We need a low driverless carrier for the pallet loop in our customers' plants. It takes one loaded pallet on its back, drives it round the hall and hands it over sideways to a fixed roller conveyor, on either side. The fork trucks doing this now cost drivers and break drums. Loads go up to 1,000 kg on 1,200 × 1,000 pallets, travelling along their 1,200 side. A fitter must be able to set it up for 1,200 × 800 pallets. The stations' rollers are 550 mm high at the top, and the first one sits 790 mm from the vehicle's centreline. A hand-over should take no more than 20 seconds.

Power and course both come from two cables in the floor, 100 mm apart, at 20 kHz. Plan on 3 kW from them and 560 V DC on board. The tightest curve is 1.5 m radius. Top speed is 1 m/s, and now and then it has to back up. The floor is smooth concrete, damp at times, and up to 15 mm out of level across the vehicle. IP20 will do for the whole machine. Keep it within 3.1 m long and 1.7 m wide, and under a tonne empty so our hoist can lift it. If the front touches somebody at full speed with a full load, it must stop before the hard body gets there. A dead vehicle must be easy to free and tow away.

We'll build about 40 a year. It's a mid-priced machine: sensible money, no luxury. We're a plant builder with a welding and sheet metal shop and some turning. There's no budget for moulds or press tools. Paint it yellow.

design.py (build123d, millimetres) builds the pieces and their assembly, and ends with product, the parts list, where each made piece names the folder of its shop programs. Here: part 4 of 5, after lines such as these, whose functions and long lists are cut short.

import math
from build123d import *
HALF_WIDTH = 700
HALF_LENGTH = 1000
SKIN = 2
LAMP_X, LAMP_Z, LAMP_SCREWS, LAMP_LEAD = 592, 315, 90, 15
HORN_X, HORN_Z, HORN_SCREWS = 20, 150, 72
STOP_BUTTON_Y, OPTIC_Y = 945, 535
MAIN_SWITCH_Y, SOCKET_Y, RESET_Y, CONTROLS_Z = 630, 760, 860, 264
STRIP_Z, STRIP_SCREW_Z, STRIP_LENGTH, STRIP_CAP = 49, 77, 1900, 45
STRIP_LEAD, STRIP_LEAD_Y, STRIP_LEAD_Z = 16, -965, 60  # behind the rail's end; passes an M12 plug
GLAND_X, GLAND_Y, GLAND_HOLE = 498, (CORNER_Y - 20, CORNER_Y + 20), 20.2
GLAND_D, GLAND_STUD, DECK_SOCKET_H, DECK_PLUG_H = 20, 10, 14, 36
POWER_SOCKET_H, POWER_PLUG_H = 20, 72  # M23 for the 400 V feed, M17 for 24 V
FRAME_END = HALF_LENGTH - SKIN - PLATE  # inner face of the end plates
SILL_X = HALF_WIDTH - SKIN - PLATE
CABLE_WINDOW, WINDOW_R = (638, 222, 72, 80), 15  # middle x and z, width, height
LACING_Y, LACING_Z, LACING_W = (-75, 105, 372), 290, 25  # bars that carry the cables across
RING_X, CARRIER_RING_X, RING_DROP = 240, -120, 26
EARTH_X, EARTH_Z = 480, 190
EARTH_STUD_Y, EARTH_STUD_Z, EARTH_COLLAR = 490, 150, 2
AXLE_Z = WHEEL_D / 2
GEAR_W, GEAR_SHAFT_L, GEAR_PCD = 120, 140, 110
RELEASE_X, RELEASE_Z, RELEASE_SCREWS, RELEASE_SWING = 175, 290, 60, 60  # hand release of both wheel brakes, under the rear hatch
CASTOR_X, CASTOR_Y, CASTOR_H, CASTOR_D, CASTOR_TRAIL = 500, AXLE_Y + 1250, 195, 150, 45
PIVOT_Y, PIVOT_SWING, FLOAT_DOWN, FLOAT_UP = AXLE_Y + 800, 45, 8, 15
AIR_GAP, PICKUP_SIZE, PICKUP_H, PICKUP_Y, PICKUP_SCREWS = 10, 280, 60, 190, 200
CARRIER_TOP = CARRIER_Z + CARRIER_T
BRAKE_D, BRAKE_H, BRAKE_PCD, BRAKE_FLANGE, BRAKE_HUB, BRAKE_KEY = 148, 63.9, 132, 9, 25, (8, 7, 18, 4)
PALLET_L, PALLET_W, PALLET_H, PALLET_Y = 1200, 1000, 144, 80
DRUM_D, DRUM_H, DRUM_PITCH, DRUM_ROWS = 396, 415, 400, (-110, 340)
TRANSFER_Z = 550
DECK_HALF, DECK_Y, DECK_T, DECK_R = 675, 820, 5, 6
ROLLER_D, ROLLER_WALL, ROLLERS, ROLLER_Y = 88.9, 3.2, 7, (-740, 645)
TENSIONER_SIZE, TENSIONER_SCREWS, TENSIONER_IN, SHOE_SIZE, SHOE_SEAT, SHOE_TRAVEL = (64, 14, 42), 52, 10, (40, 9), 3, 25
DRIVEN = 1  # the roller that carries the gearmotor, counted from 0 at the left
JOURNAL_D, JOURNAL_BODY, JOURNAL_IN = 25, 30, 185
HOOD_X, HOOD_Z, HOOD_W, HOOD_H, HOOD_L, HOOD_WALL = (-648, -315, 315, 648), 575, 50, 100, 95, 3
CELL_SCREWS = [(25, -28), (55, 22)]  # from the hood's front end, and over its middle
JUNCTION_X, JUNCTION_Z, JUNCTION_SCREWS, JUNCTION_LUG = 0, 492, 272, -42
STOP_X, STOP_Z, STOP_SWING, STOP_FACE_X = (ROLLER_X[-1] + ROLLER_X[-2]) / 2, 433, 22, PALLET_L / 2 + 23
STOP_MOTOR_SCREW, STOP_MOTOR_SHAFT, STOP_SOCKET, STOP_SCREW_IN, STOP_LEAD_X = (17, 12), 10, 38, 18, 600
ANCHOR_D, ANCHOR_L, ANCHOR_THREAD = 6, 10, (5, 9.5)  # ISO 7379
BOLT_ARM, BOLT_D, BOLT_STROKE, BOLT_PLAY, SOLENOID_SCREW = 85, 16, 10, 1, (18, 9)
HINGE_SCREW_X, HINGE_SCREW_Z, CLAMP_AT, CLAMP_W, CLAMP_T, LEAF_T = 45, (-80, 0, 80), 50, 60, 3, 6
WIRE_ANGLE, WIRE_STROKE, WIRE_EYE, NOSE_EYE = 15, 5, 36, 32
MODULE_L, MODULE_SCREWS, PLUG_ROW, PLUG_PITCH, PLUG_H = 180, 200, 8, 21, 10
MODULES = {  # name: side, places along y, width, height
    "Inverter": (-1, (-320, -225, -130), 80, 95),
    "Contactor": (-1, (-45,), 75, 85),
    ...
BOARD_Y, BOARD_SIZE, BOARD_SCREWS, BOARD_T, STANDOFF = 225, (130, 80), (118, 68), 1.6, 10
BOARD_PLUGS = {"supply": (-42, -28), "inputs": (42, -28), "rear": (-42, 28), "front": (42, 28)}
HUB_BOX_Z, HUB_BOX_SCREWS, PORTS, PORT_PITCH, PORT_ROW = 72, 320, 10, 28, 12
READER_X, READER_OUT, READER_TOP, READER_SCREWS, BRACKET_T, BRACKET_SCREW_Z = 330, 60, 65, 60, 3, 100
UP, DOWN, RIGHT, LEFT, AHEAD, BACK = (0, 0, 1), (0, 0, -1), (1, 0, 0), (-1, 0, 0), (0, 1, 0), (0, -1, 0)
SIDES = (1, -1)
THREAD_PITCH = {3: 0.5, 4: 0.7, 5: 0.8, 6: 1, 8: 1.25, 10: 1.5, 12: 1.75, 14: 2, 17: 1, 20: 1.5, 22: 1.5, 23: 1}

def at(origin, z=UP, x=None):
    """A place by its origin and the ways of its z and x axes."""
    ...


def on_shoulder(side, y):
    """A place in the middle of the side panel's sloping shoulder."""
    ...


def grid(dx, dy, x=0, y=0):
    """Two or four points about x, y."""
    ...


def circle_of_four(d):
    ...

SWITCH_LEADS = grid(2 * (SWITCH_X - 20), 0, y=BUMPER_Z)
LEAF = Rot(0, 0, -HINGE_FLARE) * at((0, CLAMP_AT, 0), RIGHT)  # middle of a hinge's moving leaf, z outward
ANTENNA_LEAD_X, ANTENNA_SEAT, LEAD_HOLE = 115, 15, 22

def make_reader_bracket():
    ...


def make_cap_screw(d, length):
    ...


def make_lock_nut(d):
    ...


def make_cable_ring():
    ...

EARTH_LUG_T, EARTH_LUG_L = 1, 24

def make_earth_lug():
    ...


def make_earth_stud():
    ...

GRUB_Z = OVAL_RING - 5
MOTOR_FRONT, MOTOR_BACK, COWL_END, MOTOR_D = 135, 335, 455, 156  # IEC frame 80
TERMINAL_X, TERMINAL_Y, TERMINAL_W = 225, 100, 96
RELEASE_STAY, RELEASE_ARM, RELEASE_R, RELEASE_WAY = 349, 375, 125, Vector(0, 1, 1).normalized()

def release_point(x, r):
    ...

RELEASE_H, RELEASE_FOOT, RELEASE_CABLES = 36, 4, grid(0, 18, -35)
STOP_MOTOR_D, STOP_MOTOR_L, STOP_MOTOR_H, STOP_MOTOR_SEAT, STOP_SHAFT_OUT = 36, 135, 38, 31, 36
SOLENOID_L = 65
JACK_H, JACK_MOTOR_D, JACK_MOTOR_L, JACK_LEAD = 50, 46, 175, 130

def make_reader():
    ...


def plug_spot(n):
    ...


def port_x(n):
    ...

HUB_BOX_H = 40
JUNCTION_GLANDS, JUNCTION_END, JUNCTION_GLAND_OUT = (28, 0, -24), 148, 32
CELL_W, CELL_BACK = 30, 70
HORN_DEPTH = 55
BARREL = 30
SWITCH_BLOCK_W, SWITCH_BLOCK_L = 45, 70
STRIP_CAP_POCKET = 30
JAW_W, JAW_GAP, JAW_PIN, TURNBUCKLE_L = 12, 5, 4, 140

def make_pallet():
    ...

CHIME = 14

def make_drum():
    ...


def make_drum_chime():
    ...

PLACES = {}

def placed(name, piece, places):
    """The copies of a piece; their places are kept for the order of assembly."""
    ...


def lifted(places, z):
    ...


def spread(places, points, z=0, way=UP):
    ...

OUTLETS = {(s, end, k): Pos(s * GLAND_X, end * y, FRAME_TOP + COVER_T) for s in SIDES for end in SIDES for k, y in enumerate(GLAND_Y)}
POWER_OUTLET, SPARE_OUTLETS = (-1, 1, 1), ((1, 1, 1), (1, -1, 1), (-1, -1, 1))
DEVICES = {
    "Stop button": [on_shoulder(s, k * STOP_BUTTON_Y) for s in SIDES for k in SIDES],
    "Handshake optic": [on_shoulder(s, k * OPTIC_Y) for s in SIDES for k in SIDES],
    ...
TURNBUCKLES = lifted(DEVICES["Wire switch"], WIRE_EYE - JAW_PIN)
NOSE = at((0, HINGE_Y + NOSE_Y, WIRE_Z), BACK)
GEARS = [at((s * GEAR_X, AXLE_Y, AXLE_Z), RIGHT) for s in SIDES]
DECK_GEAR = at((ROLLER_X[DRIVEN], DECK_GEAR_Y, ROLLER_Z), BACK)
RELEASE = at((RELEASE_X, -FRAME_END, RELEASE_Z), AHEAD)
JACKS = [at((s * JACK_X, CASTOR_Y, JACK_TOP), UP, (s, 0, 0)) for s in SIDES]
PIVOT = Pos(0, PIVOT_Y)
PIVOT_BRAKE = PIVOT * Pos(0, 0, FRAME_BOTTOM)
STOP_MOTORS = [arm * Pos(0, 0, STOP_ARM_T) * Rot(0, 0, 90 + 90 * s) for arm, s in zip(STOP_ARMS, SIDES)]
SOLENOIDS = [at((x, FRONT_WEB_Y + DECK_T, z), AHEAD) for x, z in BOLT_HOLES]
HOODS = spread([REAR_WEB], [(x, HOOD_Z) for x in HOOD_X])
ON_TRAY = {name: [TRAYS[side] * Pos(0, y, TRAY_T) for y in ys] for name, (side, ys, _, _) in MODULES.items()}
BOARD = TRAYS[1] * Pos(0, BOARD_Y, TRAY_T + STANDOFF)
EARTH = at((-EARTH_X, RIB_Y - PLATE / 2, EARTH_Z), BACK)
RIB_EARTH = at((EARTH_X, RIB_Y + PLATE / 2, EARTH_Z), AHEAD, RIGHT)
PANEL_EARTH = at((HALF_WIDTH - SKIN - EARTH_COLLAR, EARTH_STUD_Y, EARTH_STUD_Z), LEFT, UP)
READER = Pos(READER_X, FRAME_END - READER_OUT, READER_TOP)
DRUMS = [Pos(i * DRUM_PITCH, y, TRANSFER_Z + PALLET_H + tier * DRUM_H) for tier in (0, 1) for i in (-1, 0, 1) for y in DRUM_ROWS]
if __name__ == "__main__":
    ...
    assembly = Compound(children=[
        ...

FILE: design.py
        *placed("Cable ring", make_cable_ring(), [PIVOT * Pos(CARRIER_RING_X, 0, CARRIER_TOP)] + [at((s * RING_X, y, LACING_Z), DOWN) for y in LACING_Y for s in SIDES]),  # Cable ring
        *placed("Earth lug", make_earth_lug(), [EARTH, RIB_EARTH, PANEL_EARTH]),  # Earth lug
        *placed("Earth screw", make_cap_screw(6, 12), lifted([EARTH, RIB_EARTH], EARTH_LUG_T)),  # Earth screw
        *placed("Earth stud", make_earth_stud(), [PANEL_EARTH * at((0, 0, 0), DOWN)]),  # Earth stud
        *placed("Earth nut", make_lock_nut(6), lifted([PANEL_EARTH], EARTH_LUG_T)),  # Earth nut
        *placed("Reader bracket", make_reader_bracket(), [Pos(READER_X, FRAME_END)]),  # Reader bracket
        *placed("Bracket screw", make_cap_screw(6, 12), [at((READER_X + s * READER_SCREWS / 2, FRAME_END - BRACKET_T, BRACKET_SCREW_Z), BACK) for s in SIDES]),  # Bracket screw
        *placed("Reader", make_reader(), [READER]),  # Reader
        *placed("Reader screw", make_cap_screw(5, 12), spread([READER], grid(READER_SCREWS, 0), BRACKET_T)),  # Reader screw
        *placed("Pallet", make_pallet(), [Pos(0, PALLET_Y, TRANSFER_Z)]),  # Pallet
        *placed("Drum", make_drum(), DRUMS),  # Drum
        *placed("Drum chime", make_drum_chime(), lifted(DRUMS, 0) + lifted(DRUMS, DRUM_H - CHIME)),  # Drum chime
    ])

    # ------------------------------------------------------------ helpers for the product's description

    def each(name, *numbers):
        """Copies of a piece by their numbers, or all of them."""
        return [f"{name}-{n}" for n in numbers or range(1, len(PLACES[name]) + 1)]

    def span(name, first, count):
        return each(name, *range(first, first + count))

    def nth(n, *names):
        return [f"{name}-{n}" for name in names]

    def every(*names):
        return [copy for name in names for copy in each(name)]

    def place_of(copy):
        name, _, n = copy.rpartition("-")
        return PLACES[name][int(n) - 1]

    def point(place, x=0, y=0, z=0):
        return [round(v, 3) for v in (place * Pos(x, y, z)).position]

    def way_of(place, sign=1):
        return [round(sign * v, 6) for v in place.z_axis.direction]

    def on_side(s, copies):
        return [copy for copy in copies if place_of(copy).position.X * s > 0]

    def put(copies, way=None, travel=0):
        step = {"put": [copies] if isinstance(copies, str) else copies}
        return step | {"from": list(way), "travel": travel} if way else step

    def by_path(copies, *moves):
        return put(copies) | {"path": [list(move) for move in moves]}

    def along_axis(copies, travel, sign=1, then=()):
        """Each copy comes in along its own axis; those with the same axis share a step."""
        ways = {}
        for copy in copies:
            ways.setdefault(tuple(way_of(place_of(copy), sign)), []).append(copy)
        return [by_path(same, Vector(way) * travel, *then) if then else put(same, way, travel) for way, same in ways.items()]

    def group(name, *steps):
        return {"group": name, "steps": list(steps)}

    def made(material, finish, *names):
        return {name: {"folder": name.lower().replace(" ", "_"), "material": material, "finish": finish} for name in names}

    def standard(size, *names):
        return {name: {"bought": size} for name in names}

    def bought(name, material, finish, grams, *threads):
        return {"bought": name, "material": material, "finish": finish, "grams": grams} | ({"threads": list(threads)} if threads else {})

    def thread(male, d, start, end):
        return {"male": male, "d": d, "pitch": THREAD_PITCH[d], "from": list(start), "to": list(end)}

    def stud(d, length):
        return thread(True, d, (0, 0, 0), (0, 0, -length))

    def tapped(d, points, z0, z1):
        return [thread(False, d, (x, y, z0), (x, y, z1)) for x, y in points]

    def panel_device(name, finish, grams):
        return bought(name, "PA6", finish, grams, stud(22, 13))

    def gearmotor(prefix, name, stator_grams):
        arm_holes = [t for s in SIDES for t in tapped(8, circle_of_four(GEAR_PCD), s * GEAR_W / 2, s * (GEAR_W / 2 - 14))]
        return {f"{prefix} gear case": bought(name, "cast iron", MOTOR_PAINT, 9500, *arm_holes),
                f"{prefix} gear output": bought(name, "steel", "bright steel", 3200),
                f"{prefix} motor stator": bought(name, "aluminium", MOTOR_PAINT, stator_grams),
                f"{prefix} motor rotor": bought(name, "steel", "bright steel", 3600),
                f"{prefix} motor brake": bought(name, "steel", "blackened steel", 2200),
                f"{prefix} motor cowl": bought(name, "mild steel", MOTOR_PAINT, 500)}

    def joined(how, copy, others):
        return [[copy, other, how] for other in others]

    def paired(how, first, second):
        return [[a, b, how] for a, b in zip(first, second)]

    def joint(name, kind, on, origin, axis, **more):
        return {"name": name, "type": kind, "on": on, "moves": name, "at": list(origin), "axis": list(axis)} | more

    YELLOW, ZINC, MOTOR_PAINT, BLACK, GREY = "#e6dc28 paint", "zinc steel", "#6c7884 paint", "black plastic", "grey plastic"
    S355, S235 = "structural steel S355", "mild steel S235"
    HANDS = ((1, 1, "right"), (2, -1, "left"))  # copy number, side, name
    WHEEL_DRIVE = "helical-bevel gearbox motor 400 V 0.75 kW 1400 rpm IP54, 18:1, hollow shaft 40, 12 N m spring brake with hand release, encoder"
    DECK_DRIVE = "helical-bevel gearbox motor 400 V 0.55 kW 1400 rpm IP54, 32:1, hollow shaft 25, 5 N m spring brake"
    STOP_DRIVE = "right-angle bevel gear motor 36 with encoder, 24 V 25 W 10 rpm, 6 N m"
    STOP_LOCK = "shot bolt solenoid 24 V 14 W, continuous duty, sprung out, bolt 16, stroke 10, with position switch"
    SCREW_JACK = "self-locking worm screw jack actuator 24 V 96 W with end switches, stroke 20, 6000 N at 5 mm/s, holds 10 kN"
    CARRIER_BRAKE = "spring-applied brake 32 N m, 24 V, bore 25, 148 x 63.9, flange"
    RELEASE_LEVER = "ratchet hand lever for two Bowden cables, with position switch"
    CASTOR = "heavy swivel castor, plate 135 x 110, twin 150 x 50 polyurethane wheels, 1000 kg"
    AXLE_UNIT = "flanged bearing unit UCF208 with grease nipple, shaft 40"
    ROLLER_UNIT = "two-bolt flanged bearing unit PCJT25, shaft 25, bolts 99 apart"
    TENSIONER = "sprung chain tensioner for 10B-1, polyethylene shoe, 30 N, travel 25"
    SPRING_HINGE = "double-action spring hinge 225 with switch cam, steel springs centre it with 0.5 N m"
    LIMIT_SWITCH = "sprung plunger limit switch 24 V, two channels"
    WIRE_SWITCH = "slack-wire safety switch 24 V for a 22 mm hole, sprung in with 2 N, two channels"
    STOP_BUTTON = "low emergency stop button 22 mm, 40 mm head, twist release, 2 NC, M12 plug"
    DISPLAY = "operator display 24 V 4 W with four keys, for a 22 mm hole"
    DRUM = "fibre drum 45 l with steel chimes"
    GEARMOTOR_PARTS = ("gear case", "gear output", "motor stator", "motor rotor", "motor brake", "motor cowl")
    ROLLER_NUMBERS, CHAIN_NUMBERS = range(1, ROLLERS + 1), range(1, ROLLERS)
    ROLLER_NAMES = ["conveyor" if i == DRIVEN else f"roller {i + 1}" for i in range(ROLLERS)]
    FRONT_JOURNALS = each("Front journal")[:DRIVEN] + each("Drive journal") + each("Front journal")[DRIVEN:]
    PLUGS = each("Roller plug")[:4 * DRIVEN + 2] + each("Drive plug") + each("Roller plug")[4 * DRIVEN + 2:]
    REAR_PLUGS, FRONT_PLUGS = ([PLUGS[k:k + 2] for k in range(first, len(PLUGS), 4)] for first in (0, 2))
    BOLTS_DRAWN = {"right bolt": BOLT_STROKE, "left bolt": BOLT_STROKE}
    STOPS_OPEN = {"right stop": STOP_SWING, "left stop": STOP_SWING}

    # ------------------------------------------------------------ cables

    def cable(d, *corners, finish="grey rubber", start_on=("chassis", 0)):
        """A cable through corners that are rounded to 3.5 d; its first points may ride on another body."""
        spots = [Vector(*corner) for corner in corners]
        legs = [b - a for a, b in zip(spots, spots[1:])]
        through = [(spots[0], legs[0])]
        for k, (spot, before, after) in enumerate(zip(spots[1:], legs, legs[1:])):
            room = min(before.length * (0.95 if k == 0 else 0.49), after.length * (0.95 if k == len(legs) - 2 else 0.49))
            cut = min(max(3.5 * d * math.tan(math.radians(before.get_angle(after)) / 2), d), room)
            through += [(spot - before.normalized() * cut, before), (spot + after.normalized() * cut, after)]
        through.append((spots[-1], legs[-1]))
        body, count = start_on
        return {"d": d, "finish": finish, "through": [[body if k < count else "chassis", [round(v, 2) for v in spot], [round(v, 4) for v in leg.normalized()]] for k, (spot, leg) in enumerate(through)]}

    def plug(name, n, lane, k=1):
        """Out of plug n of a module, up to the height of its lane."""
        x, y, z = point(ON_TRAY[name][k - 1], *plug_spot(n), MODULES[name][3] + PLUG_H)
        return [(x, y, z), (x, y, lane)]

    def board_plug(name, lane):
        x, y, z = point(BOARD, *BOARD_PLUGS[name], BOARD_T)
        return [(x, y, z), (x, y, lane)]

    def port(end, n, row, out):
        """Out of a distributor's port; end is 1 at the front, -1 at the rear."""
        return [(port_x(n), end * (FRAME_END - y), HUB_BOX_Z + row * PORT_ROW) for y in (HUB_BOX_H, out)]

    def behind(place, length=26):
        return [point(place, z=-BARREL), point(place, z=-BARREL - length)]

    def window(s, y0, y1, across, up):
        """A lane through the ribs' windows."""
        return [(s * (CABLE_WINDOW[0] + across), y, CABLE_WINDOW[1] + up) for y in (y0, y1)]

    def rings(bar, s, along, up):
        """A lane through both rings of a lacing bar, from side s."""
        return [(k * s * (RING_X + 40), LACING_Y[bar] + along, RING_Z + up) for k in SIDES]

    def under_socket(outlet, lane):
        x, y, z = point(OUTLETS[outlet], z=-GLAND_STUD)
        return [(x, y, z), (x, y, lane)]

    def deck_plug(outlet, lane):
        x, y, z = point(OUTLETS[outlet], z=POWER_PLUG_H if outlet == POWER_OUTLET else DECK_PLUG_H)
        return [(x, y, z), (x, y, lane)]

    def link(d, start, end, *between, **more):
        return cable(d, *start, *between, *end[::-1], **more)

    def to_port(start, end, n, row, out, drop=None):
        """A lead that runs back from its device, drops under the frame and crosses to the distributor."""
        x, _, z = start[-1]
        y = end * (FRAME_END - out)
        return link(4.5, start, port(end, n, row, out), (x, y, z), *([(x, y, drop)] if drop else []))

    def outer_port(s, n):
        return PORTS - 1 - n if s > 0 else n

    def junction(s, k, out):
        return [(JUNCTION_X + s * x, -DECK_Y - JUNCTION_GLAND_OUT, JUNCTION_Z + JUNCTION_GLANDS[k]) for x in (JUNCTION_END, JUNCTION_END + out)]

    def terminal(gear, sign, out):
        return [point(gear, TERMINAL_X + sign * x, TERMINAL_Y) for x in (TERMINAL_W / 2, TERMINAL_W / 2 + out)]

    RING_Z, CARRIER_RING_Z = LACING_Z - RING_DROP, CARRIER_TOP + RING_DROP
    MOTOR_FLANK = (STOP_MOTOR_H + STOP_MOTOR_D) / 2
    POWER = {"finish": "orange rubber"}
    power_cables = [
        *[cable(8, *[(0, PIVOT_Y + k * PICKUP_Y, CARRIER_TOP + z) for z in (5, 50)], (-62, PIVOT_Y + k * 6, CARRIER_TOP + 50), *[(x, PIVOT_Y + k * 6, CARRIER_RING_Z) for x in (-104, -240)],
                *[(x, LACING_Y[1] + k * 6, RING_Z - k * 6) for x in (-160 - k * 8, -330)], *plug("Regulator", n, RING_Z - k * 6)[::-1], start_on=("carrier float", 7), **POWER) for k, n in ((1, 7), (-1, 6))],
        link(8, plug("Regulator", 4, 268), [(HALF_WIDTH - SKIN - SWITCH_BLOCK_L - out, MAIN_SWITCH_Y, CONTROLS_Z - 12) for out in (0, 30)],
             (-440, 380, 268), *rings(2, -1, 8, 4), (560, 385, 250), *window(1, 400, 520, -22, 24), **POWER),
        link(4, plug("Regulator", 5, 245), [point(EARTH, 0, y, 3.2) for y in (EARTH_LUG_L, 245 - EARTH_Z)], finish="green rubber"),
        link(4, *[[point(lug, 0, y, 3.2) for y in (EARTH_LUG_L, 60)] for lug in (PANEL_EARTH, RIB_EARTH)], (660, 550, EARTH_STUD_Z), (660, 460, 130), finish="green rubber"),
        link(8, plug("Regulator", 2, 252), plug("Contactor", 2, 252), **POWER),
        link(6, plug("Inverter", 4, 240, 3), plug("Braking resistor", 3, 240), (-565, -60, 240), **POWER),
        link(8, plug("Contactor", 0, 252), plug("Inverter", 0, 252, 3), **POWER),
        link(8, plug("Inverter", 1, 252, 3), plug("Inverter", 1, 252, 2), **POWER),
        link(8, plug("Inverter", 0, 252, 2), plug("Inverter", 0, 252, 1), **POWER),
        link(6, plug("Contactor", 7, 266), plug("Converter", 0, 266), *rings(0, -1, 0, 9), (430, -75, 270), **POWER),
        link(9, plug("Inverter", 7, 258, 1), terminal(GEARS[1], 1, 90), (-420, -250, 245), **POWER),
        link(9, plug("Inverter", 7, 258, 2), terminal(GEARS[0], 1, 50), *rings(0, -1, -10, 0), **POWER),
        link(9, plug("Inverter", 3, 268, 3), under_socket(POWER_OUTLET, 236), (-655, -60, 268), *window(-1, 380, 760, 12, 14), (-610, GLAND_Y[1], 236), finish="black rubber"),
        link(9, deck_plug(POWER_OUTLET, 480), terminal(DECK_GEAR, -1, 285), finish="black rubber"),
    ]
    control_cables = [
        link(6, plug("Converter", 2, 242), plug("Buffer", 2, 242)),
        link(6, plug("Buffer", 3, 242), plug("Safety controller", 3, 242)),
        link(6, plug("Buffer", 4, 256), plug("PLC", 4, 256)),
        link(6, plug("Buffer", 5, 264), plug("Safety relay", 5, 264)),
        link(5, plug("Buffer", 6, 271), plug("Radio", 6, 271)),
        link(5, plug("Safety controller", 4, 240), plug("Safety relay", 4, 240), (576, -50, 240), (576, 60, 240)),
        link(6, plug("Safety relay", 6, 196), plug("Stop driver", 5, 196)),
        link(6, plug("Safety relay", 0, 255), plug("Inverter", 7, 240, 3), *rings(1, 1, -8, -9), (-450, 40, 240), (-450, -70, 240)),
        link(6, plug("Inverter", 2, 244, 3), plug("Inverter", 2, 244, 2)),
        link(6, plug("Inverter", 3, 244, 2), plug("Inverter", 3, 244, 1)),
        link(6, plug("Buffer", 1, 271), board_plug("supply", 271)),
        link(5, plug("Safety controller", 5, 240), plug("PLC", 5, 240)),
        link(5, plug("Safety controller", 2, 246), plug("Contactor", 5, 246), (430, -20, 246), *rings(0, 1, 11, 0), (-440, -10, 246)),
        link(5, plug("PLC", 0, 222), plug("Inverter", 6, 246, 3), (400, -40, 222), *rings(0, 1, 2, -2), (-420, -110, 262)),
        link(5, plug("Inverter", 5, 244, 3), plug("Inverter", 5, 244, 2)),
        link(5, plug("Inverter", 4, 244, 2), plug("Inverter", 4, 244, 1)),
        link(5, plug("PLC", 1, 240), plug("Radio", 1, 240)),
        link(5, plug("PLC", 2, 224), plug("Stop driver", 2, 224)),
        link(5, plug("PLC", 3, 232), board_plug("inputs", 232), (555, 60, 232), (555, 175, 232)),
        *[link(5, [point(gear, COWL_END - 2), point(gear, COWL_END + out)], plug("Safety controller", n, lane), point(gear, COWL_END + out, lane - AXLE_Z), *across)
          for gear, n, out, lane, across in zip(GEARS, (0, 1), (35, 70), (236, 248), ([], rings(0, -1, -1, -11)))],
        cable(5, *[(ANTENNA_LEAD_X, PIVOT_Y, CARRIER_TOP + z) for z in (5, 40)], (240, PIVOT_Y, 120), *[(x, LACING_Y[1], RING_Z) for x in (160, 320)], (420, 45, 248),
              *plug("PLC", 6, 248)[::-1], start_on=("carrier float", 3)),
        link(7, plug("Safety controller", 7, 244), port(-1, PORTS - 3, -1, 170), *window(1, -380, -830, -18, -22)),
        link(7, plug("Safety controller", 6, 256), port(1, PORTS - 1, -1, 150), (650, -40, 256), *window(1, 380, 500, -24, -4), (590, 580, 218), (590, 835, 218)),
        link(6, board_plug("rear", 205), port(-1, PORTS - 2, -1, 150), (662, 205, 205), *window(1, -380, -848, 20, -22)),
        link(6, board_plug("front", 200), port(1, PORTS - 2, -1, 135), (597, 350, 200), *window(1, 400, 500, -24, -24), (590, 580, 198), (590, 850, 198)),
        link(7, plug("PLC", 7, 230), under_socket((1, -1, 0), 240), (668, -60, 230), *window(1, -380, -800, 20, 4), (600, -GLAND_Y[0], 240)),
        link(7, port(-1, 1, -1, 165), under_socket((-1, -1, 0), 220)),
        *[link(7, deck_plug((s, -1, 0), 440), junction(s, 2, 50), (s * 440, -935, 440), (s * 290, -935, 440)) for s in SIDES],
        *[link(5, [point(hood, HOOD_W / 2 - HOOD_WALL - CELL_W / 2, -20, z) for z in (CELL_BACK + 15, HOOD_L + 25)], junction(s, k, 45),
               (x - s * 20, -DECK_Y - HOOD_L - 25, low), *([(x - s * 110, -DECK_Y - 70, low), (s * 300, -DECK_Y - 70, low)] if k else []))
          for hood, x, s, k, low in zip(HOODS, HOOD_X, (-1, -1, 1, 1), (1, 0, 0, 1), (490, 505, 505, 490))],
        *[link(5, plug("Stop driver", n, lane), under_socket((s, 1, 0), 250), *across, *window(s, 400, 770, -8, 8), (s * 590, GLAND_Y[0], 250))
          for s, n, lane, across in zip(SIDES, (7, 0), (216, 230), ([], [(420, 364, 250), *rings(2, 1, -8, -4), (-560, 360, 230)]))],
        *[cable(5, *deck_plug((s, 1, 0), STOP_Z), (s * STOP_LEAD_X, GLAND_Y[0], STOP_Z), point(motor, STOP_LEAD_X - STOP_X, 0, MOTOR_FLANK)) for motor, s in zip(STOP_MOTORS, SIDES)],
        *[link(4, [point(solenoid, z=z) for z in (SOLENOID_L, 105)], [point(motor, 80, 0, z) for z in (MOTOR_FLANK, 105)]) for solenoid, motor in zip(SOLENOIDS, STOP_MOTORS)],
        *[link(5, plug("Stop driver", n, lane), [point(jack, -JACK_LEAD, -s * y, -JACK_H / 2) for y in (JACK_MOTOR_D / 2, 58)], *across, (s * 300, 450, 255), (s * 300, CASTOR_Y - 58, 255))
          for jack, s, n, lane, across in zip(JACKS, SIDES, (4, 1), (216, 222), ([(530, 290, 216), (400, 400, 222)], [(490, 150, 222), (430, 378, 240), *rings(2, 1, 4, -10)]))],
        link(5, [point(PIVOT_BRAKE, x, 0, 38) for x in (BRAKE_D / 2, 130)], plug("Stop driver", 3, 258), *[(x, LACING_Y[1] + 9, RING_Z - 2) for x in (180, 320)]),
        *[link(5, behind(DEVICES[name][0], out), plug("Radio", n, CABLE_WINDOW[1] + up), *window(1, point(DEVICES[name][0])[1] - 60, 385, across, up))
          for name, n, out, across, up in (("Display", 4, 26, 6, 16), ("Aerial", 7, 70, -4, -16))],
        *[link(5, behind(DEVICES[name][0], out), plug("Safety controller", n, lane), *window(1, point(DEVICES[name][0])[1] - 60, 385, across, up), (x, y, lane), (x, -25, lane))
          for name, n, out, across, up, (x, y, lane) in (("Key switch", 11, 26, 6, 26, (534, 345, 266)), ("Pendant socket", 14, 34, 22, -8, (650, 40, 241)), ("Reset button", 15, 34, 20, -24, (674, 40, 241)))],
    ]
    end_cables = [
        *[to_port([(s * (LAMP_X + LAMP_LEAD), end * HALF_LENGTH, LAMP_Z)], end, outer_port(s, 0), 1, 62, 200) for end in SIDES for s in SIDES],
        *[to_port(behind(on_shoulder(s, end * STOP_BUTTON_Y)), end, outer_port(s, 1), 1, 82, 225) for end in SIDES for s in SIDES],
        *[to_port(behind(on_shoulder(s, OPTIC_Y), 60), 1, outer_port(s, 2), 1, 120, 175) for s in SIDES],
        *[to_port(behind(on_shoulder(s, -OPTIC_Y)) + window(s, -610, 0, -16, 24)[:1], -1, outer_port(s, 2), 1, 120) for s in SIDES],
        *[to_port([(0, end * HALF_LENGTH, LAMP_Z)], end, PORTS // 2, 1, 80) for end in SIDES],
        *[to_port([(x, HALF_LENGTH, z)], 1, outer_port(x, 3), 1, 128) for x, z in SWITCH_LEADS],
        *[to_port(behind(place)[:1], -1, outer_port(s, 3), 1, 95) for place, s in zip(DEVICES["Rear sensor"], SIDES)],
        *[to_port([(s * x, STRIP_LEAD_Y, STRIP_LEAD_Z) for x in (HALF_WIDTH + STRIP_CAP_POCKET, SILL_X - 40)], -1, outer_port(s, 0), -1, 108) for s in SIDES],
        *[to_port(behind(place), 1, outer_port(s, 4), -1, 108) for place, s in zip(DEVICES["Wire switch"], SIDES)],
        link(4.5, [point(RELEASE, x, 0, 20) for x in (-50, -100)], port(-1, PORTS // 2, -1, 110), (RELEASE_X - 100, 110 - FRAME_END, RELEASE_Z)),
        to_port([(HORN_X, SKIN + HORN_DEPTH - HALF_LENGTH, HORN_Z)], -1, PORTS // 2 - 1, 1, 68),
        link(4.5, [point(READER, z=15), point(READER, z=60)], port(1, PORTS - 3, -1, 108), (READER_X - 70, FRAME_END - 125, READER_TOP + 25)),
    ]
    restraints = [{"d": 2, "finish": "bright steel", "through": [[f"{hand} wire switch", list(a), list((b - a).normalized())], ["chassis", list(b), list((b - a).normalized())]]}
                  for n, _, hand in HANDS for a, b in [(Vector(point(TURNBUCKLES[n - 1], z=TURNBUCKLE_L)), Vector(point(NOSE, z=NOSE_EYE)))]]
    bowden_cables = [link(6, [stay, (stay[0], -820, stay[2])], [point(RELEASE, x, y, z) for z in (RELEASE_H, 140)], finish="black rubber")
                     for gear, (x, y) in zip(GEARS, RELEASE_CABLES) for stay in [point(gear, *release_point(RELEASE_STAY - 5, RELEASE_R))]]

    # ------------------------------------------------------------ order of assembly

    chassis_steps = [
        put("Side rail-1"), put(every("Cross tube", "Lacing bar"), LEFT, 60), put("Side rail-2", LEFT, 60),
        put("Pivot pad-1", DOWN, 60), put(each("Hanger"), DOWN, 100), put(each("Torque lug"), DOWN, 60), put(each("Jack pad"), UP, 60),
        *[step for n in range(1, 5) for step in (group(f"stool {n}", put(f"Deck pad-{n}"), put(f"Riser-{n}", DOWN, 40)), put(f"@stool {n}", UP, 60))],
        *[step for n, _, hand in HANDS for step in (
            group(f"{hand} wheel box", put(f"Rib-{3 * n - 2}"), put(span("Cheek", 2 * n - 1, 2), AHEAD, 60), put(f"Rib-{3 * n - 1}", AHEAD, 60)),
            put(f"@{hand} wheel box", DOWN, 200))],
        put(each("Rib", 3, 6), DOWN, 250), put(each("Tray bearer"), DOWN, 120), put("Sill-1", RIGHT, 60), put("Sill-2", LEFT, 60),
        put("Rear plate-1", BACK, 60), put("Front plate-1", AHEAD, 60), put(each("Cover ledge"), UP, 60),
    ]

    def traction_steps(n, s, hand):
        out, inward = (s, 0, 0), (-s, 0, 0)
        return [
            group(f"{hand} wheel", put(f"Wheel hub-{n}"), put(f"Tyre-{n}", out, 100)),
            group(f"{hand} wheel set", put(f"Axle-{n}"), put(f"Axle key-{n}", AHEAD, 30), put(f"@{hand} wheel", out, 170), put(f"Axle spacer-{n}", out, 90),
                  put(nth(2 * n - 1, "Axle bearing", "Axle bearing ring"), out, 70), put(nth(2 * n, "Axle bearing", "Axle bearing ring"), inward, 230),
                  put(f"Axle washer-{n}", out, 20), put(f"Lock washer-{n}", out, 20), put(f"Axle screw-{n}", out, 40)),
            put(f"@{hand} wheel set", DOWN, 260), put(span("Axle bearing screw", 8 * n - 7, 4), out, 130),
            by_path(span("Axle bearing screw", 8 * n - 3, 4), (-s * 70, 0, 0), (0, 0, -300)),
            put(f"Axle spacer-{n + 2}", inward, 180), put(f"Axle key-{n + 2}", AHEAD, 30),
            group(f"{hand} drive", put(nth(n, *[f"Wheel {part}" for part in (*GEARMOTOR_PARTS, "motor encoder")])), put(f"Torque arm-{n}", inward, 30),
                  put(span("Arm screw", 4 * n - 3, 4), inward, 30), put(f"Arm bush-{n}", inward, 30)),
            by_path(f"@{hand} drive", (-s * 160, 0, 0), (0, 0, -300)),
            put(f"Axle washer-{n + 2}", inward, 20), put(f"Lock washer-{n + 2}", inward, 20), put([f"Axle screw-{n + 2}", f"Lug screw-{n}"], inward, 40),
        ]

    front_axle_steps = [
        group("beam weldment", put("Beam-1"), put(each("Castor pad"), DOWN, 40), *along_axis(each("Saddle"), 40), put("Beam boss-1", BACK, 150)),
        group("front axle", put("@beam weldment"), *along_axis(each("Beam bush"), 40),
              *[put(nth(n, "Castor plate", "Castor fork", "Castor wheels"), DOWN, 80) for n in (1, 2)],
              put(each("Castor nut")[::2], AHEAD, 100), put(each("Castor nut")[1::2], BACK, 100), put(each("Castor screw"), UP, 100)),
        *[put(nth(n, "Jack", "Jack ram"), DOWN, 320) for n in (1, 2)], put(each("Jack screw"), DOWN, 60),
        put("@front axle", DOWN, 280), put("Rocking pin-1", BACK, 180), put(each("Pin screw"), BACK, 30),
    ]
    carrier_steps = [
        group("pivot", put("Pivot housing-1"), put(nth(1, "Pivot outer ring", "Pivot inner ring"), DOWN, 30), put("Spindle-1", DOWN, 80), put("Bearing spacer-1", UP, 80),
              put(nth(2, "Pivot outer ring", "Pivot inner ring"), UP, 80), put("Bearing spacer-2", UP, 80), put("Bearing spacer-3", UP, 80), put(["Key-9", "Brake key-1"], RIGHT, 30),
              put("Carrier hub-1", DOWN, 120), put("End washer-9", DOWN, 40), put("End screw-9", DOWN, 50), put("Grease nipple-1", BACK, 40)),
        put("@pivot", DOWN, 320), put(each("Housing screw"), DOWN, 40), put(each("Rubber buffer"), DOWN, 30),
        put(every("Pivot brake", "Pivot brake rotor"), UP, 100), put(each("Brake screw") + ["End washer-8"], UP, 100), put("End screw-8", UP, 100),
        group("carrier", put("Carrier plate-1"), put(nth(1, "Stop post", "Cable ring"), UP, 30), put("Post screw-1", DOWN, 40), put(each("Pickup"), DOWN, 40),
              put(each("Wide washer")[1:], UP, 40), put(each("Pickup screw"), UP, 40)),
        group("rocker", put("Idler rocker-1"), *along_axis(each("Rocker bush"), 30), put(each("Idler block"), DOWN, 30), put(each("Block screw"), UP, 50),
              *along_axis(each("Idler"), 30), *along_axis(each("Idler screw"), 60)),
        put("@rocker", DOWN, 200), put("Rocker screw-1", BACK, 60),
        put("@carrier", DOWN, 280), put(each("Hub screw"), DOWN, 100), put("Track antenna-1", DOWN, 100), put(each("Antenna screw"), DOWN, 100),
    ]

    def tray_steps(s, name, *more):
        return [group(name.lower(), put(f"{name}-1"), put(on_side(s, every(*MODULES)), UP, 40), put(on_side(s, each("Module screw")), UP, 120), *more),
                put(f"@{name.lower()}", (s, 0, 0), 300), put(on_side(s, each("Tray screw")), UP, 30)]

    electric_steps = [
        *[by_path(on_side(s, each("Window grommet")), (0, 30, 0), (s * 150, 0, 0)) for s in SIDES], put(each("Cable ring")[1:], DOWN, 20),
        put("Earth lug-1", BACK, 100), put("Earth screw-1", BACK, 100), put("Earth lug-2", AHEAD, 30), put("Earth screw-2", AHEAD, 30), *tray_steps(-1, "Power tray"),
        *tray_steps(1, "Control tray", put(each("Standoff"), UP, 30), put("Output board-1", UP, 110), put(each("Board screw"), UP, 20),
                    put("Board cover-1", UP, 110), put(each("Board cover screw") + each("Grommet")[2:], UP, 60)),
        put(every("Release base", "Release handle"), AHEAD, 60), put(each("Release screw"), AHEAD, 60), put(each("Towing eye"), BACK, 40),
        *along_axis(each("Distributor"), 60), *along_axis(each("Distributor screw"), 30),
        group("reader", put("Reader bracket-1"), put("Reader-1", DOWN, 30), put(each("Reader screw"), UP, 30)), put("@reader", DOWN, 120), by_path(each("Bracket screw"), (0, -130, 0), (0, 0, -200)),
    ]
    SIDE_DEVICES = ("Handshake optic", "Key switch", "Main switch", "Pendant socket", "Reset button", "Aerial")

    def side_steps(n, s, hand):
        out, normal = (s, 0, 0), way_of(on_shoulder(s, 0))
        display = [put(every("Display", "Display face"), normal, 50)] if s > 0 else []
        panel = [group("right skin", put("Right panel-1"), put("Earth stud-1", LEFT, 30)), put("@right skin"), put("Earth lug-3", LEFT, 30), put("Earth nut-1", LEFT, 30)] if s > 0 else [put("Left panel-1")]
        return [group(f"{hand} side", *panel, *[put(nth(k, "Stop button", "Stop button head"), normal, 50) for k in (2 * n - 1, 2 * n)], *display,
                      *along_axis(on_side(s, every(*SIDE_DEVICES)), 50), *along_axis(on_side(s, each("Panel nut")[:-4] + each("Switch block")), 30)),
                put(f"@{hand} side", out, 200), put(f"Strip rail-{n}", out, 40),
                *along_axis(on_side(s, every("Rim screw", "Strip screw")), 30), group(f"{hand} edge", put(f"Contact strip-{n}"), put(f"Strip cap-{2 * n - 1}", BACK, 30)),
                put(f"@{hand} edge", BACK, STRIP_LENGTH + 100), put(f"Strip cap-{2 * n}", AHEAD, 60)]

    skin_steps = [
        put("Mid cover-2", UP, 60), put(each("Mid cover", 1, 3), RIGHT, 1300), put("End cover-1", BACK, 300), put("End cover-2", AHEAD, 300),
        *[put([copy for copy in each("Corner cover") if place_of(copy).position.Y * end > 0], (0, end, 0), 240) for end in SIDES],
        put(every("Cover screw", "Star knob", "Gland", "Deck socket", "Power socket"), UP, 60), put(each("Gland nut"), DOWN, 20),
        *[step for hand in HANDS for step in side_steps(*hand)],
        group("rear weldment", put("Rear panel-1"), put(every("Upper bar", "Lower bar"), BACK, 30)),
        group("rear end", put("@rear weldment"), put(each("Rear sensor"), BACK, 60), put(each("Panel nut")[-4:-2] + each("Horn"), AHEAD, 40), put(each("Horn screw"), BACK, 40)),
        put("@rear end", BACK, 80), put("Front panel-1", AHEAD, 60), *along_axis(each("End panel screw"), 50),
        *along_axis(every("Lamp", "Ranger"), 40), *along_axis(each("Lamp screw"), 50),
    ]

    def roller_steps(n):
        cones = each("Guide cone", n, n + 1) if n % 2 else []
        welding = [put(f"Roller tube-{n}")]
        for journal, plugs, out, inward in ((f"Rear journal-{n}", REAR_PLUGS[n - 1], BACK, AHEAD), (FRONT_JOURNALS[n - 1], FRONT_PLUGS[n - 1], AHEAD, BACK)):
            name = f"{journal.lower()} with plugs"
            welding += [group(name, put(journal), *[put(copy, inward, 200) for copy in plugs]), put(f"@{name}", out, 200)]
        guides = [*along_axis(cones, 440), put(each("Guide screw", n, n + 1), UP, 30)] if cones else []
        return [group(f"roller {n}", *welding, *guides), put(f"@roller {n}", BACK, 340 if n == DRIVEN + 1 else 160)]

    def stop_steps(n, s, hand):
        return [group(f"{hand} stop weldment", put(f"Stop shaft-{n}"), *[put(finger, AHEAD, 1000) for finger in span("Stop finger", 3 * n - 2, 3)[::-1]],
                      *along_axis(on_side(s, each("Finger pad")), 30), put(nth(n, "Lock lever", "Front stub"), AHEAD, 60), put(f"Rear stub-{n}", BACK, 60)),
                group(f"{hand} stop", put(f"@{hand} stop weldment"), *along_axis(on_side(s, each("Finger buffer")), 30)),
                by_path(f"@{hand} stop", (0, -15, 0), (s * 25, 0, -25), (0, 0, -250)),
                group(f"{hand} stop drive", put(nth(n, "Stop motor", "Stop motor shaft")), put(f"Stop arm-{n}", BACK, 50), put(on_side(s, each("Stop motor screw")), AHEAD, 50)),
                put(f"@{hand} stop drive", AHEAD, 200), put(nth(n, "Lock solenoid", "Lock bolt"), AHEAD, 200)]

    REAR_BOLTS, FRONT_BOLTS = ([span(name, first, 2 * ROLLERS) for name in ("Roller bearing screw", "Roller bearing nut")] for first in (1, 2 * ROLLERS + 1))
    deck_steps = [
        group("front rail", put("Front rail-1"), put("Front cap-1", RIGHT, 30), put("Front cap-2", LEFT, 30), put(each("Front foot"), DOWN, 30), put("Deck lug-1", UP, 30)),
        group("rear rail", put("Rear rail-1"), put("Rear cap-1", RIGHT, 30), put("Rear cap-2", LEFT, 30), put(each("Rear foot"), BACK, 100), put(each("Hood"), BACK, 100), put(each("Lid lug"), UP, 30)),
        group("rear side", put("@rear rail"), put(each("Stop bush", 3, 4), AHEAD, 100), put(each("Photocell"), BACK, 100), put(each("Photocell screw"), RIGHT, 20)),
        # The rollers lie on two packing bars until the rear rail is on
        group("deck", put("@front rail"), *[put([f"Roller bearing-{ROLLERS + n}", f"Front bearing ring-{n}"], AHEAD, 160) for n in ROLLER_NUMBERS],
              put(FRONT_BOLTS[0], BACK, 40), put(FRONT_BOLTS[1], AHEAD, 160), put(each("Reflector"), BACK, 20), put(each("Stop bush", 1, 2), BACK, 30),
              *[step for n, _, hand in HANDS for step in (
                  group(f"{hand} tie", put(f"Tie-{n}"), *along_axis(span("Tie plate", 2 * n - 1, 2), 30, -1)), put(f"@{hand} tie", BACK, 40))],
              put(span("Tie screw", 1, 4), AHEAD, 170), *[step for n in ROLLER_NUMBERS for step in roller_steps(n)],
              *[step for hand in HANDS for step in stop_steps(*hand)],
              put(every("Anchor screw", "Solenoid screw"), AHEAD, 170), *along_axis(each("Stop set screw"), 60),
              *[put(nth(n, "Chain tensioner", "Tensioner shoe"), AHEAD, 120) for n in CHAIN_NUMBERS], put(each("Tensioner screw"), DOWN, 30),
              *[put(nth(n, "Roller bearing", "Rear bearing ring"), BACK, 60) for n in ROLLER_NUMBERS],
              put("@rear side", BACK, 100), put(span("Tie screw", 5, 4) + REAR_BOLTS[0], BACK, 120),
              *[by_path(REAR_BOLTS[1][k::2], (0, 25, 0), (s * 15, 0, 0), (0, 80, 0), (0, 0, 200)) for k, s in enumerate(SIDES)],
              put("Junction box-1", BACK, 100), put(each("Junction screw"), BACK, 100), *along_axis(each("Grub screw"), 40, then=[(0, 80, 0), (0, 0, 200)]),
              put("Rail lid-1", UP, 100), put(each("Lid screw"), UP, 30),
              *[put(f"Key-{n}", UP if n % 2 else DOWN, 20) for n in ROLLER_NUMBERS], put(each("Sprocket"), AHEAD, 290),
              *[{"put": [chain], "in_place": "wound"} for chain in each("Chain")],  # laid round both sprockets and closed with a joining link
              put(each("End washer", 1, 3, 4, 5, 6, 7), AHEAD, 60), put(each("End screw", 1, 3, 4, 5, 6, 7), AHEAD, 80),
              put("Slot cover-1", AHEAD, 200), put(each("Slot cover screw"), UP, 20),
              put("Drive sleeve-1", AHEAD, 230), put("Chain guard-1", UP, 260), put(each("Guard screw"), UP, 30), put(each("Grommet", 1, 2), AHEAD, 20)),
        put("@deck", UP, 200), *[by_path(each(name)[k::2], (0, 0, 30), (0, s * 150, 0)) for name in ("Foot washer", "Foot screw") for k, s in enumerate(SIDES)],
        put(every("Deck plug", "Power plug"), UP, 30), put("Key-8", DOWN, 20),
        group("deck drive", put(nth(1, *[f"Deck {part}" for part in GEARMOTOR_PARTS])), put("Torque arm-3", BACK, 30), put(span("Arm screw", 9, 4), BACK, 30), put("Arm bush-3", BACK, 30)),
        put("@deck drive", AHEAD, 180), put("Arm spacer-1", UP, 50), put("Deck lug screw-1", AHEAD, 70), put(f"End washer-{DRIVEN + 1}", AHEAD, 20), put(f"End screw-{DRIVEN + 1}", AHEAD, 30),
    ]

    def wire_switch_steps(n, s, hand):
        way = way_of(DEVICES["Wire switch"][n - 1])
        return [group(f"{hand} wire anchor", put(f"Wire bracket-{n}"), put(nth(n, "Wire switch", "Wire plunger"), way, 60), *along_axis(on_side(s, each("Panel nut")[-2:]), 40)),
                put(f"@{hand} wire anchor", way, 60)]

    bumper_steps = [
        *[step for hand in HANDS for step in wire_switch_steps(*hand)], put(each("Wire bracket screw"), AHEAD, 30),
        *[put(nth(n, "Hinge base", "Hinge leaf"), AHEAD, 40) for n in (1, 2)], put(each("Hinge screw"), AHEAD, 30),
        *[put(nth(n, "Bumper switch", "Switch plunger"), AHEAD, 40) for n in (1, 2)], put(each("Switch screw"), AHEAD, 50),
        group("bumper", put("Bumper strip-1"), put("Eye bolt-1", BACK, 30), put("Wide washer-1", AHEAD, 30), put("Eye nut-1", AHEAD, 30)), put("@bumper", UP, 260),
        *along_axis(each("Clamp plate"), 30), *along_axis(each("Clamp screw"), 30), *along_axis(each("Turnbuckle"), 30), *along_axis(each("Jaw screw"), 30),
    ]
    load_steps = [put("Pallet-1", UP, 150), *[put([f"Drum-{n}", *each("Drum chime", n, n + len(DRUMS))], UP, 450) for n in range(1, len(DRUMS) + 1)]]

    product = {
        "name": "Inductively powered pallet AGV with roller deck",
        "yearly": 40,
        "pieces": {
            **made(S355, YELLOW, "Side rail", "Cross tube", "Rear plate", "Front plate", "Rib", "Cheek", "Sill", "Tray bearer", "Cover ledge", "Riser", "Deck pad",
                   "Lacing bar", "Torque lug", "Pivot pad", "Jack pad", "Hanger", "Beam", "Saddle", "Beam boss", "Castor pad"),
            **made("steel DC01", YELLOW, "Right panel", "Left panel", "Rear panel", "Front panel", "Upper bar", "Lower bar", "Wire bracket"),
            **made("aluminium 5052-H32", "#8c888c aluminium", "Mid cover", "End cover", "Corner cover"),
            **made("aluminium 6063-T6", "aluminium", "Strip rail"),
            **made("aluminium 6061-T6", "aluminium", "Pivot housing", "Carrier hub", "Stop post", "Idler rocker", "Idler block"),
            **made("steel C45", "blackened steel", "Axle", "Wheel hub", "Rocking pin", "Spindle", "Axle spacer", "Axle washer", "End washer", "Bearing spacer", "Drive sleeve", "Arm spacer"),
            **made(S235, ZINC, "Rear rail", "Front rail", "Rear cap", "Front cap", "Rear foot", "Front foot", "Deck lug", "Lid lug", "Hood", "Tie", "Tie plate", "Roller tube", "Roller plug", "Drive plug", "Guide cone"),
            **made(S355, ZINC, "Torque arm", "Rear journal", "Front journal", "Drive journal", "Stop shaft", "Front stub", "Rear stub", "Stop finger", "Finger pad", "Lock lever", "Stop arm"),
            **made("galvanised steel DX51D", ZINC, "Chain guard", "Slot cover", "Rail lid", "Control tray", "Power tray", "Reader bracket"),
            **made(S235, "black paint", "Clamp plate"),
            **made("PC", "clear", "Bumper strip"),
            **made("phenolic laminate", "#6b4226 plastic", "Carrier plate"),
            **made("FR4", "green plastic", "Output board"),
            **made("ASA", GREY, "Board cover"),
            **standard("ISO7380 M4x10", "Photocell screw"), **standard("ISO7380 M5x12", "Horn screw", "Wire bracket screw", "Tensioner screw"), **standard("ISO7380 M5x8", "Rim screw", "Guard screw", "Slot cover screw"),
            **standard("ISO7380 M6x12", "End panel screw", "Lid screw"), **standard("ISO7380 M6x16", "Strip screw", "Hinge screw", "Clamp screw"), **standard("ISO7380 M10x30", "Roller bearing screw"),
            **standard("ISO10642 M5x12", "Cover screw"), **standard("ISO10642 M6x30", "Hub screw"), **standard("ISO10642 M8x30", "Post screw"),
            **standard("ISO4762 M3x6", "Board screw"), **standard("ISO4762 M4x25", "Lamp screw"), **standard("ISO4762 M4x40", "Switch screw", "Board cover screw"),
            **standard("ISO4762 M4x8", "Module screw"), **standard("ISO4762 M5x12", "Distributor screw", "Reader screw"), **standard("ISO4762 M5x16", "Junction screw"),
            **standard("ISO4762 M4x12", "Jaw screw"), **standard("ISO4762 M4x35", "Stop motor screw"), **standard("ISO4762 M4x70", "Solenoid screw"),
            **standard("ISO4762 M6x12", "Tray screw", "Bracket screw", "Earth screw", "Release screw"), **standard("ISO4762 M6x30", "Antenna screw"),
            **standard("ISO4762 M6x40", "Block screw"), **standard("ISO4762 M6x70", "Brake screw"),
            **standard("ISO4762 M8x16", "Tie screw"), **standard("ISO4762 M8x20", "Arm screw", "Pin screw", "End screw", "Housing screw", "Jack screw"),
            "Pickup screw": {"bought": "ISO4762 M8x30", "material": "stainless steel 304"},
            **standard("ISO4762 M12x25", "Foot screw"), **standard("ISO4762 M12x30", "Axle screw", "Lug screw"), **standard("ISO4762 M12x40", "Castor screw"),
            **standard("ISO4762 M12x55", "Deck lug screw"), **standard("ISO4762 M14x30", "Axle bearing screw"),
            **standard("ISO4026 M6x6", "Grub screw"), **standard("ISO4026 M6x12", "Stop set screw"), **standard("ISO4026 M8x16", "Guide screw"),
            **standard("ISO7040 M6", "Earth nut"), **standard("ISO7040 M8", "Eye nut"), **standard("ISO7040 M10", "Roller bearing nut"), **standard("ISO7040 M12", "Castor nut"),
            **standard("BEARING 6205", "Pivot outer ring", "Pivot inner ring"),
            **gearmotor("Wheel", WHEEL_DRIVE, 7400),
            "Wheel motor encoder": bought(WHEEL_DRIVE, "aluminium", BLACK, 300),
            **gearmotor("Deck", DECK_DRIVE, 6200),
            "Stop motor": bought(STOP_DRIVE, "zinc", "grey paint", 850),
            "Lock solenoid": bought(STOP_LOCK, "steel", ZINC, 520),
            "Lock bolt": bought(STOP_LOCK, "hardened stainless steel 420", "bright steel", 85),
            "Stop motor shaft": bought(STOP_DRIVE, "steel", "bright steel", 80),
            "Jack": bought(SCREW_JACK, "aluminium", "grey paint", 2300),
            "Jack ram": bought(SCREW_JACK, "steel", "bright steel", 355),
            "Pivot brake": bought(CARRIER_BRAKE, S235, ZINC, 4930),
            "Pivot brake rotor": bought(CARRIER_BRAKE, "steel hub, aluminium disc with linings", "black linings", 415),
            "Release base": bought(RELEASE_LEVER, "steel", ZINC, 420),
            "Release handle": bought(RELEASE_LEVER, "steel", "red paint", 250),
            "Tyre": bought("press-on band 250 x 80, bore 170, antistatic polyurethane 92 Shore A on a steel ring", "polyurethane", "#a8552a plastic", 5200),
            "Axle bearing": bought(AXLE_UNIT, "cast iron", "green paint", 1620),
            "Axle bearing ring": bought(AXLE_UNIT, "bearing steel 100Cr6", "bright steel", 280),
            "Roller bearing": bought(ROLLER_UNIT, "cast iron", "green paint", 535),
            "Rear bearing ring": bought(ROLLER_UNIT, "bearing steel 100Cr6", "bright steel", 90, thread(False, 6, (16.85, 0, GRUB_Z), (JOURNAL_D / 2, 0, GRUB_Z))),
            "Front bearing ring": bought(ROLLER_UNIT, "bearing steel 100Cr6", "bright steel", 90),
            "Axle key": bought("round-ended shaft key 12 x 8 x 50", "steel C45", "bright steel", 36),
            "Key": bought("round-ended shaft key 8 x 7 x 40", "steel C45", "bright steel", 17),
            "Brake key": bought("round-ended shaft key 8 x 7 x 18", "steel C45", "bright steel", 7),
            "Arm bush": bought("bonded torque arm bush 12 x 25 x 16 with steel sleeves", "steel", "blackened steel", 28),
            "Beam bush": bought("PTFE-lined flanged bush 35 x 39 x 26", "bronze", "bronze", 55),
            "Stop bush": bought("PTFE-lined flanged bush 20 x 23 x 11.5", "bronze", "bronze", 12),
            "Rocker bush": bought("sintered flanged bush 12 x 16 x 12", "bronze", "bronze", 10),
            "Castor plate": bought(CASTOR, "steel", ZINC, 1800),
            "Castor fork": bought(CASTOR, "steel", ZINC, 2700),
            "Castor wheels": bought(CASTOR, "polyurethane", "#a8552a plastic", 4600),
            "Idler": bought("hard-tyred wheel 80 x 24, bore 12, ball bearings", "PA6", BLACK, 180),
            **{name: bought("shoulder screw ISO7379 12 x 30 M10", "steel", "blackened steel", 52, stud(10, 16)) for name in ("Idler screw", "Rocker screw")},
            "Anchor screw": bought("shoulder screw ISO7379 6 x 10 M5", "steel", "blackened steel", 6, stud(*ANCHOR_THREAD)),
            "Grease nipple": bought("straight grease nipple M6 x 1", "steel", ZINC, 3, stud(6, 5.5)),
            "Rubber buffer": bought("rubber stop buffer 30 x 40, stud M8 x 10", "rubber", "black rubber", 46, stud(8, 10)),
            "Finger buffer": bought("rubber stop buffer 40 x 30, 70 Shore A, stud M8 x 10", "rubber", "black rubber", 65, stud(8, 10)),
            "Sprocket": bought("double simplex sprocket 10B-1, 17 teeth, bore 25, keyway 8, hardened teeth", "steel C45", "steel", 1450),
            "Chain": bought("roller chain 10B-1, simplex, 42 pitches", "steel", "blackened steel", 630),
            "Chain tensioner": bought(TENSIONER, "steel", ZINC, 170, *tapped(5, grid(TENSIONER_SCREWS, 0), 0, 12)),
            "Tensioner shoe": bought(TENSIONER, "HDPE", "green plastic", 15),
            "Pickup": bought("inductive pick-up 1.5 kW 20 kHz, potted and tuned", "ferrite and copper in resin", BLACK, 19000, *tapped(8, grid(PICKUP_SCREWS, PICKUP_SCREWS), 0, -18)),
            "Track antenna": bought("track guidance antenna 24 V 2 W, potted", "resin", GREY, 1500),
            "Reader": bought("transponder reader 24 V 2 W", "PBT", BLACK, 350, *tapped(5, grid(READER_SCREWS, 0), 0, -12)),
            "Inverter": bought("inverter 0.75 kW, 560 V DC link (820 at most, chopper from 760), 2.4 A, 4.8 A peak, safe torque off, brake output, IP65", "aluminium", "#30343a plastic", 1600),
            "Contactor": bought("twin safety contactor unit 1000 V DC 16 A, either polarity, with 1000 V DC fuses, coils 24 V, IP65", "PA6", GREY, 1500),
            "Regulator": bought("pick-up regulator 3 kW, output 560 V DC behind a 1200 V blocking diode, with insulation monitor, IP65", "aluminium", "aluminium", 7500),
            "Braking resistor": bought("braking resistor 150 ohm 200 W, 1000 V DC, in an aluminium case, IP65", "aluminium", "aluminium", 700),
            "Converter": bought("DC converter, input 250 to 1000 V, output 24 V 15 A, IP65", "aluminium", "aluminium", 1300),
            "Buffer": bought("capacitor buffer 24 V 15 A with fused outputs, IP65", "aluminium", GREY, 1700),
            "Safety controller": bought("safety controller 24 V 6 W with speed monitor, IP65", "PA6", "yellow plastic", 700),
            "PLC": bought("vehicle PLC 24 V 10 W, IP65", "PA6", "#30343a plastic", 800),
            "Stop driver": bought("four-channel DC motor driver 24 V 5 A with three coil outputs, IP65", "aluminium", "blue plastic", 400),
            "Safety relay": bought("safety relay 24 V 2 W, four guided contacts 10 A, IP65", "PA6", "yellow plastic", 300),
            "Radio": bought("radio client and display gateway 24 V 6 W, IP65", "aluminium", GREY, 450),
            "Distributor": bought("sensor and lamp distributor 24 V, twenty M12 ports", "PBT", BLACK, 650),
            "Junction box": bought("junction box 250 x 105 x 85 IP65 with terminals and six glands", "aluminium", "#8a909c paint", 1400),
            "Standoff": bought("hexagon standoff M3 x 10, stud 6", "brass", "brass", 2, stud(3, 6), *tapped(3, [(0, 0)], STANDOFF, STANDOFF - 7)),
            "Photocell": bought("retro-reflective LED photocell 24 V 1 W, 5 degree beam", "ABS", BLACK, 120, *[thread(False, 4, (HOOD_W / 2 - HOOD_WALL, up, back), (HOOD_W / 2 - HOOD_WALL - 10, up, back)) for back, up in CELL_SCREWS]),
            "Reflector": bought("self-adhesive reflector 50 x 40", "acrylic", "white plastic", 9),
            "Lamp": bought("LED flashing lamp 24 V 3 W, red", "PC", "#5c1a20 plastic", 140),
            "Ranger": bought("laser area scanner 24 V 3 W, 130 degrees, range 3 m", "ABS", BLACK, 90),
            "Horn": bought("horn 24 V 6 W", "ABS", BLACK, 180, *tapped(5, grid(HORN_SCREWS, 0), 0, 10)),
            "Stop button": panel_device(STOP_BUTTON, BLACK, 30),
            "Stop button head": bought(STOP_BUTTON, "PA6", "#a82a1e plastic", 12),
            "Handshake optic": panel_device("optical handshake transceiver 24 V 1 W", BLACK, 45),
            "Key switch": panel_device("key switch 22 mm, automatic and manual", BLACK, 50),
            "Display": panel_device(DISPLAY, BLACK, 170),
            "Display face": bought(DISPLAY, "PC", "light grey plastic", 10),
            "Main switch": panel_device("insulated isolator handle for a 22 mm hole", BLACK, 60),
            "Switch block": bought("main switch 1000 V DC 16 A, 2 poles of two contacts in series, shrouded, with M22 fixing ring", "PA6", GREY, 190, *tapped(22, [(0, 0)], 0, 15)),
            "Pendant socket": panel_device("pendant socket, 8 poles, with cap", BLACK, 60),
            "Reset button": panel_device("reset push button 22 mm, 1 NO", BLACK, 25),
            "Aerial": panel_device("whip aerial 2.4 GHz with panel base", BLACK, 220),
            "Rear sensor": panel_device("ultrasonic sensor 24 V 1 W", BLACK, 30),
            "Panel nut": bought("panel nut M22 x 1.5", "brass", ZINC, 10, *tapped(22, [(0, 0)], 0, 5)),
            "Gland": bought("cable gland M20 x 1.5 with blanking plug", "PA6", BLACK, 11, stud(GLAND_D, GLAND_STUD)),
            "Deck socket": bought("keyed signal socket M17, 9 poles, 60 V 7 A, IP67, stud M20 x 1.5", "zinc", BLACK, 30, stud(GLAND_D, GLAND_STUD), thread(True, 17, (0, 0, 4), (0, 0, DECK_SOCKET_H))),
            "Deck plug": bought("keyed signal plug M17, 9 poles, 60 V 7 A, IP67", "zinc", BLACK, 35, *tapped(17, [(0, 0)], 5, DECK_SOCKET_H)),
            "Power socket": bought("keyed motor socket M23, 5 poles and earth, 630 V 28 A, IP67, stud M20 x 1.5", "zinc", BLACK, 50, stud(GLAND_D, GLAND_STUD), thread(True, 23, (0, 0, 4), (0, 0, POWER_SOCKET_H))),
            "Power plug": bought("keyed motor plug M23, 5 poles and earth, 630 V 28 A, IP67", "zinc", BLACK, 120, *tapped(23, [(0, 0)], 5, POWER_SOCKET_H)),
            "Gland nut": bought("gland locknut M20 x 1.5", "PA6", BLACK, 1, *tapped(GLAND_D, [(0, 0)], 0, 4)),
            "Grommet": bought("rubber grommet for a 12 hole, bore 6", "rubber", "black rubber", 1),
            "Window grommet": bought("rubber edge grommet strip for 10 mm plate, 280 long", "rubber", "black rubber", 17),
            "Cable ring": bought("cable bridle ring 36 with stud M5 x 10", "stainless steel 304", "bright steel", 18, stud(5, 10)),
            "Earth lug": bought("earth cable lug 4 mm2 with a 6.4 hole", "copper", "bright steel", 3),
            "Earth stud": bought("earthing weld stud M6 x 10 with a 12 collar, unplated", "mild steel", "bright steel", 4, stud(6, 10)),
            "Star knob": bought("star knob 32 with stud M6 x 12", "PA6", BLACK, 14, stud(6, 12)),
            "Contact strip": bought("safety contact edge 42 x 26 x 1900, two channels", "rubber EPDM", "black rubber", 1620),
            "Strip cap": bought("end cap for the contact edge", "rubber EPDM", "black rubber", 55),
            "Hinge base": bought(SPRING_HINGE, "steel", "black paint", 950),
            "Hinge leaf": bought(SPRING_HINGE, "steel", "black paint", 1200, *[thread(False, 6, point(LEAF, 0, z, LEAF_T / 2), point(LEAF, 0, z, -LEAF_T / 2)) for z in HINGE_SCREW_Z]),
            "Bumper switch": bought(LIMIT_SWITCH, "PA6", BLACK, 55),
            "Switch plunger": bought(LIMIT_SWITCH, "steel", "bright steel", 25),
            "Wire switch": panel_device(WIRE_SWITCH, BLACK, 35),
            "Wire plunger": bought(WIRE_SWITCH, "steel", "bright steel", 25),
            "Turnbuckle": bought("turnbuckle M4, jaw and swage for 2 mm wire, takes up 40", "stainless steel 304", "bright steel", 25, thread(False, JAW_PIN, (-JAW_GAP / 2, 0, 0), (-JAW_W / 2, 0, 0))),
            "Wide washer": bought("wide flat washer 8.4 x 24 x 2", "steel", ZINC, 6),
            "Lock washer": bought("wedge-lock washer pair 13 x 19.5 x 2", "steel", ZINC, 3),
            "Foot washer": bought("heavy flat washer 13 x 30 x 6", "steel", ZINC, 27),
            "Eye bolt": bought("eye bolt M8 x 16", "steel", ZINC, 50, stud(8, 16)),
            "Towing eye": bought("eye bolt M12 x 20.5", "steel", ZINC, 180, stud(12, 20.5)),
            "Pallet": bought("wooden pallet 1200 x 1000", "pine", "pine", 28000) | {"prop": True},
            "Drum": bought(DRUM, "fibreboard", "#b8935c paint", 2200) | {"prop": True},
            "Drum chime": bought(DRUM, "steel", ZINC, 200) | {"prop": True},
        },
        "bodies": {
            "chassis": ["Side rail-1"],
            **{f"{hand} wheel": on_side(s, every("Axle", "Axle key", "Wheel hub", "Tyre", "Axle spacer", "Axle bearing ring", "Axle washer", "Lock washer", "Axle screw", "Wheel gear output")) for _, s, hand in HANDS},
            **{f"{hand} rotor": [f"Wheel motor rotor-{n}"] for n, _, hand in HANDS},
            "beam": every("Beam", "Saddle", "Beam boss", "Beam bush", "Castor pad", "Castor plate", "Castor screw", "Castor nut"),
            **{f"{hand} swivel": [f"Castor fork-{n}"] for n, _, hand in HANDS},
            **{f"{hand} castor": [f"Castor wheels-{n}"] for n, _, hand in HANDS},
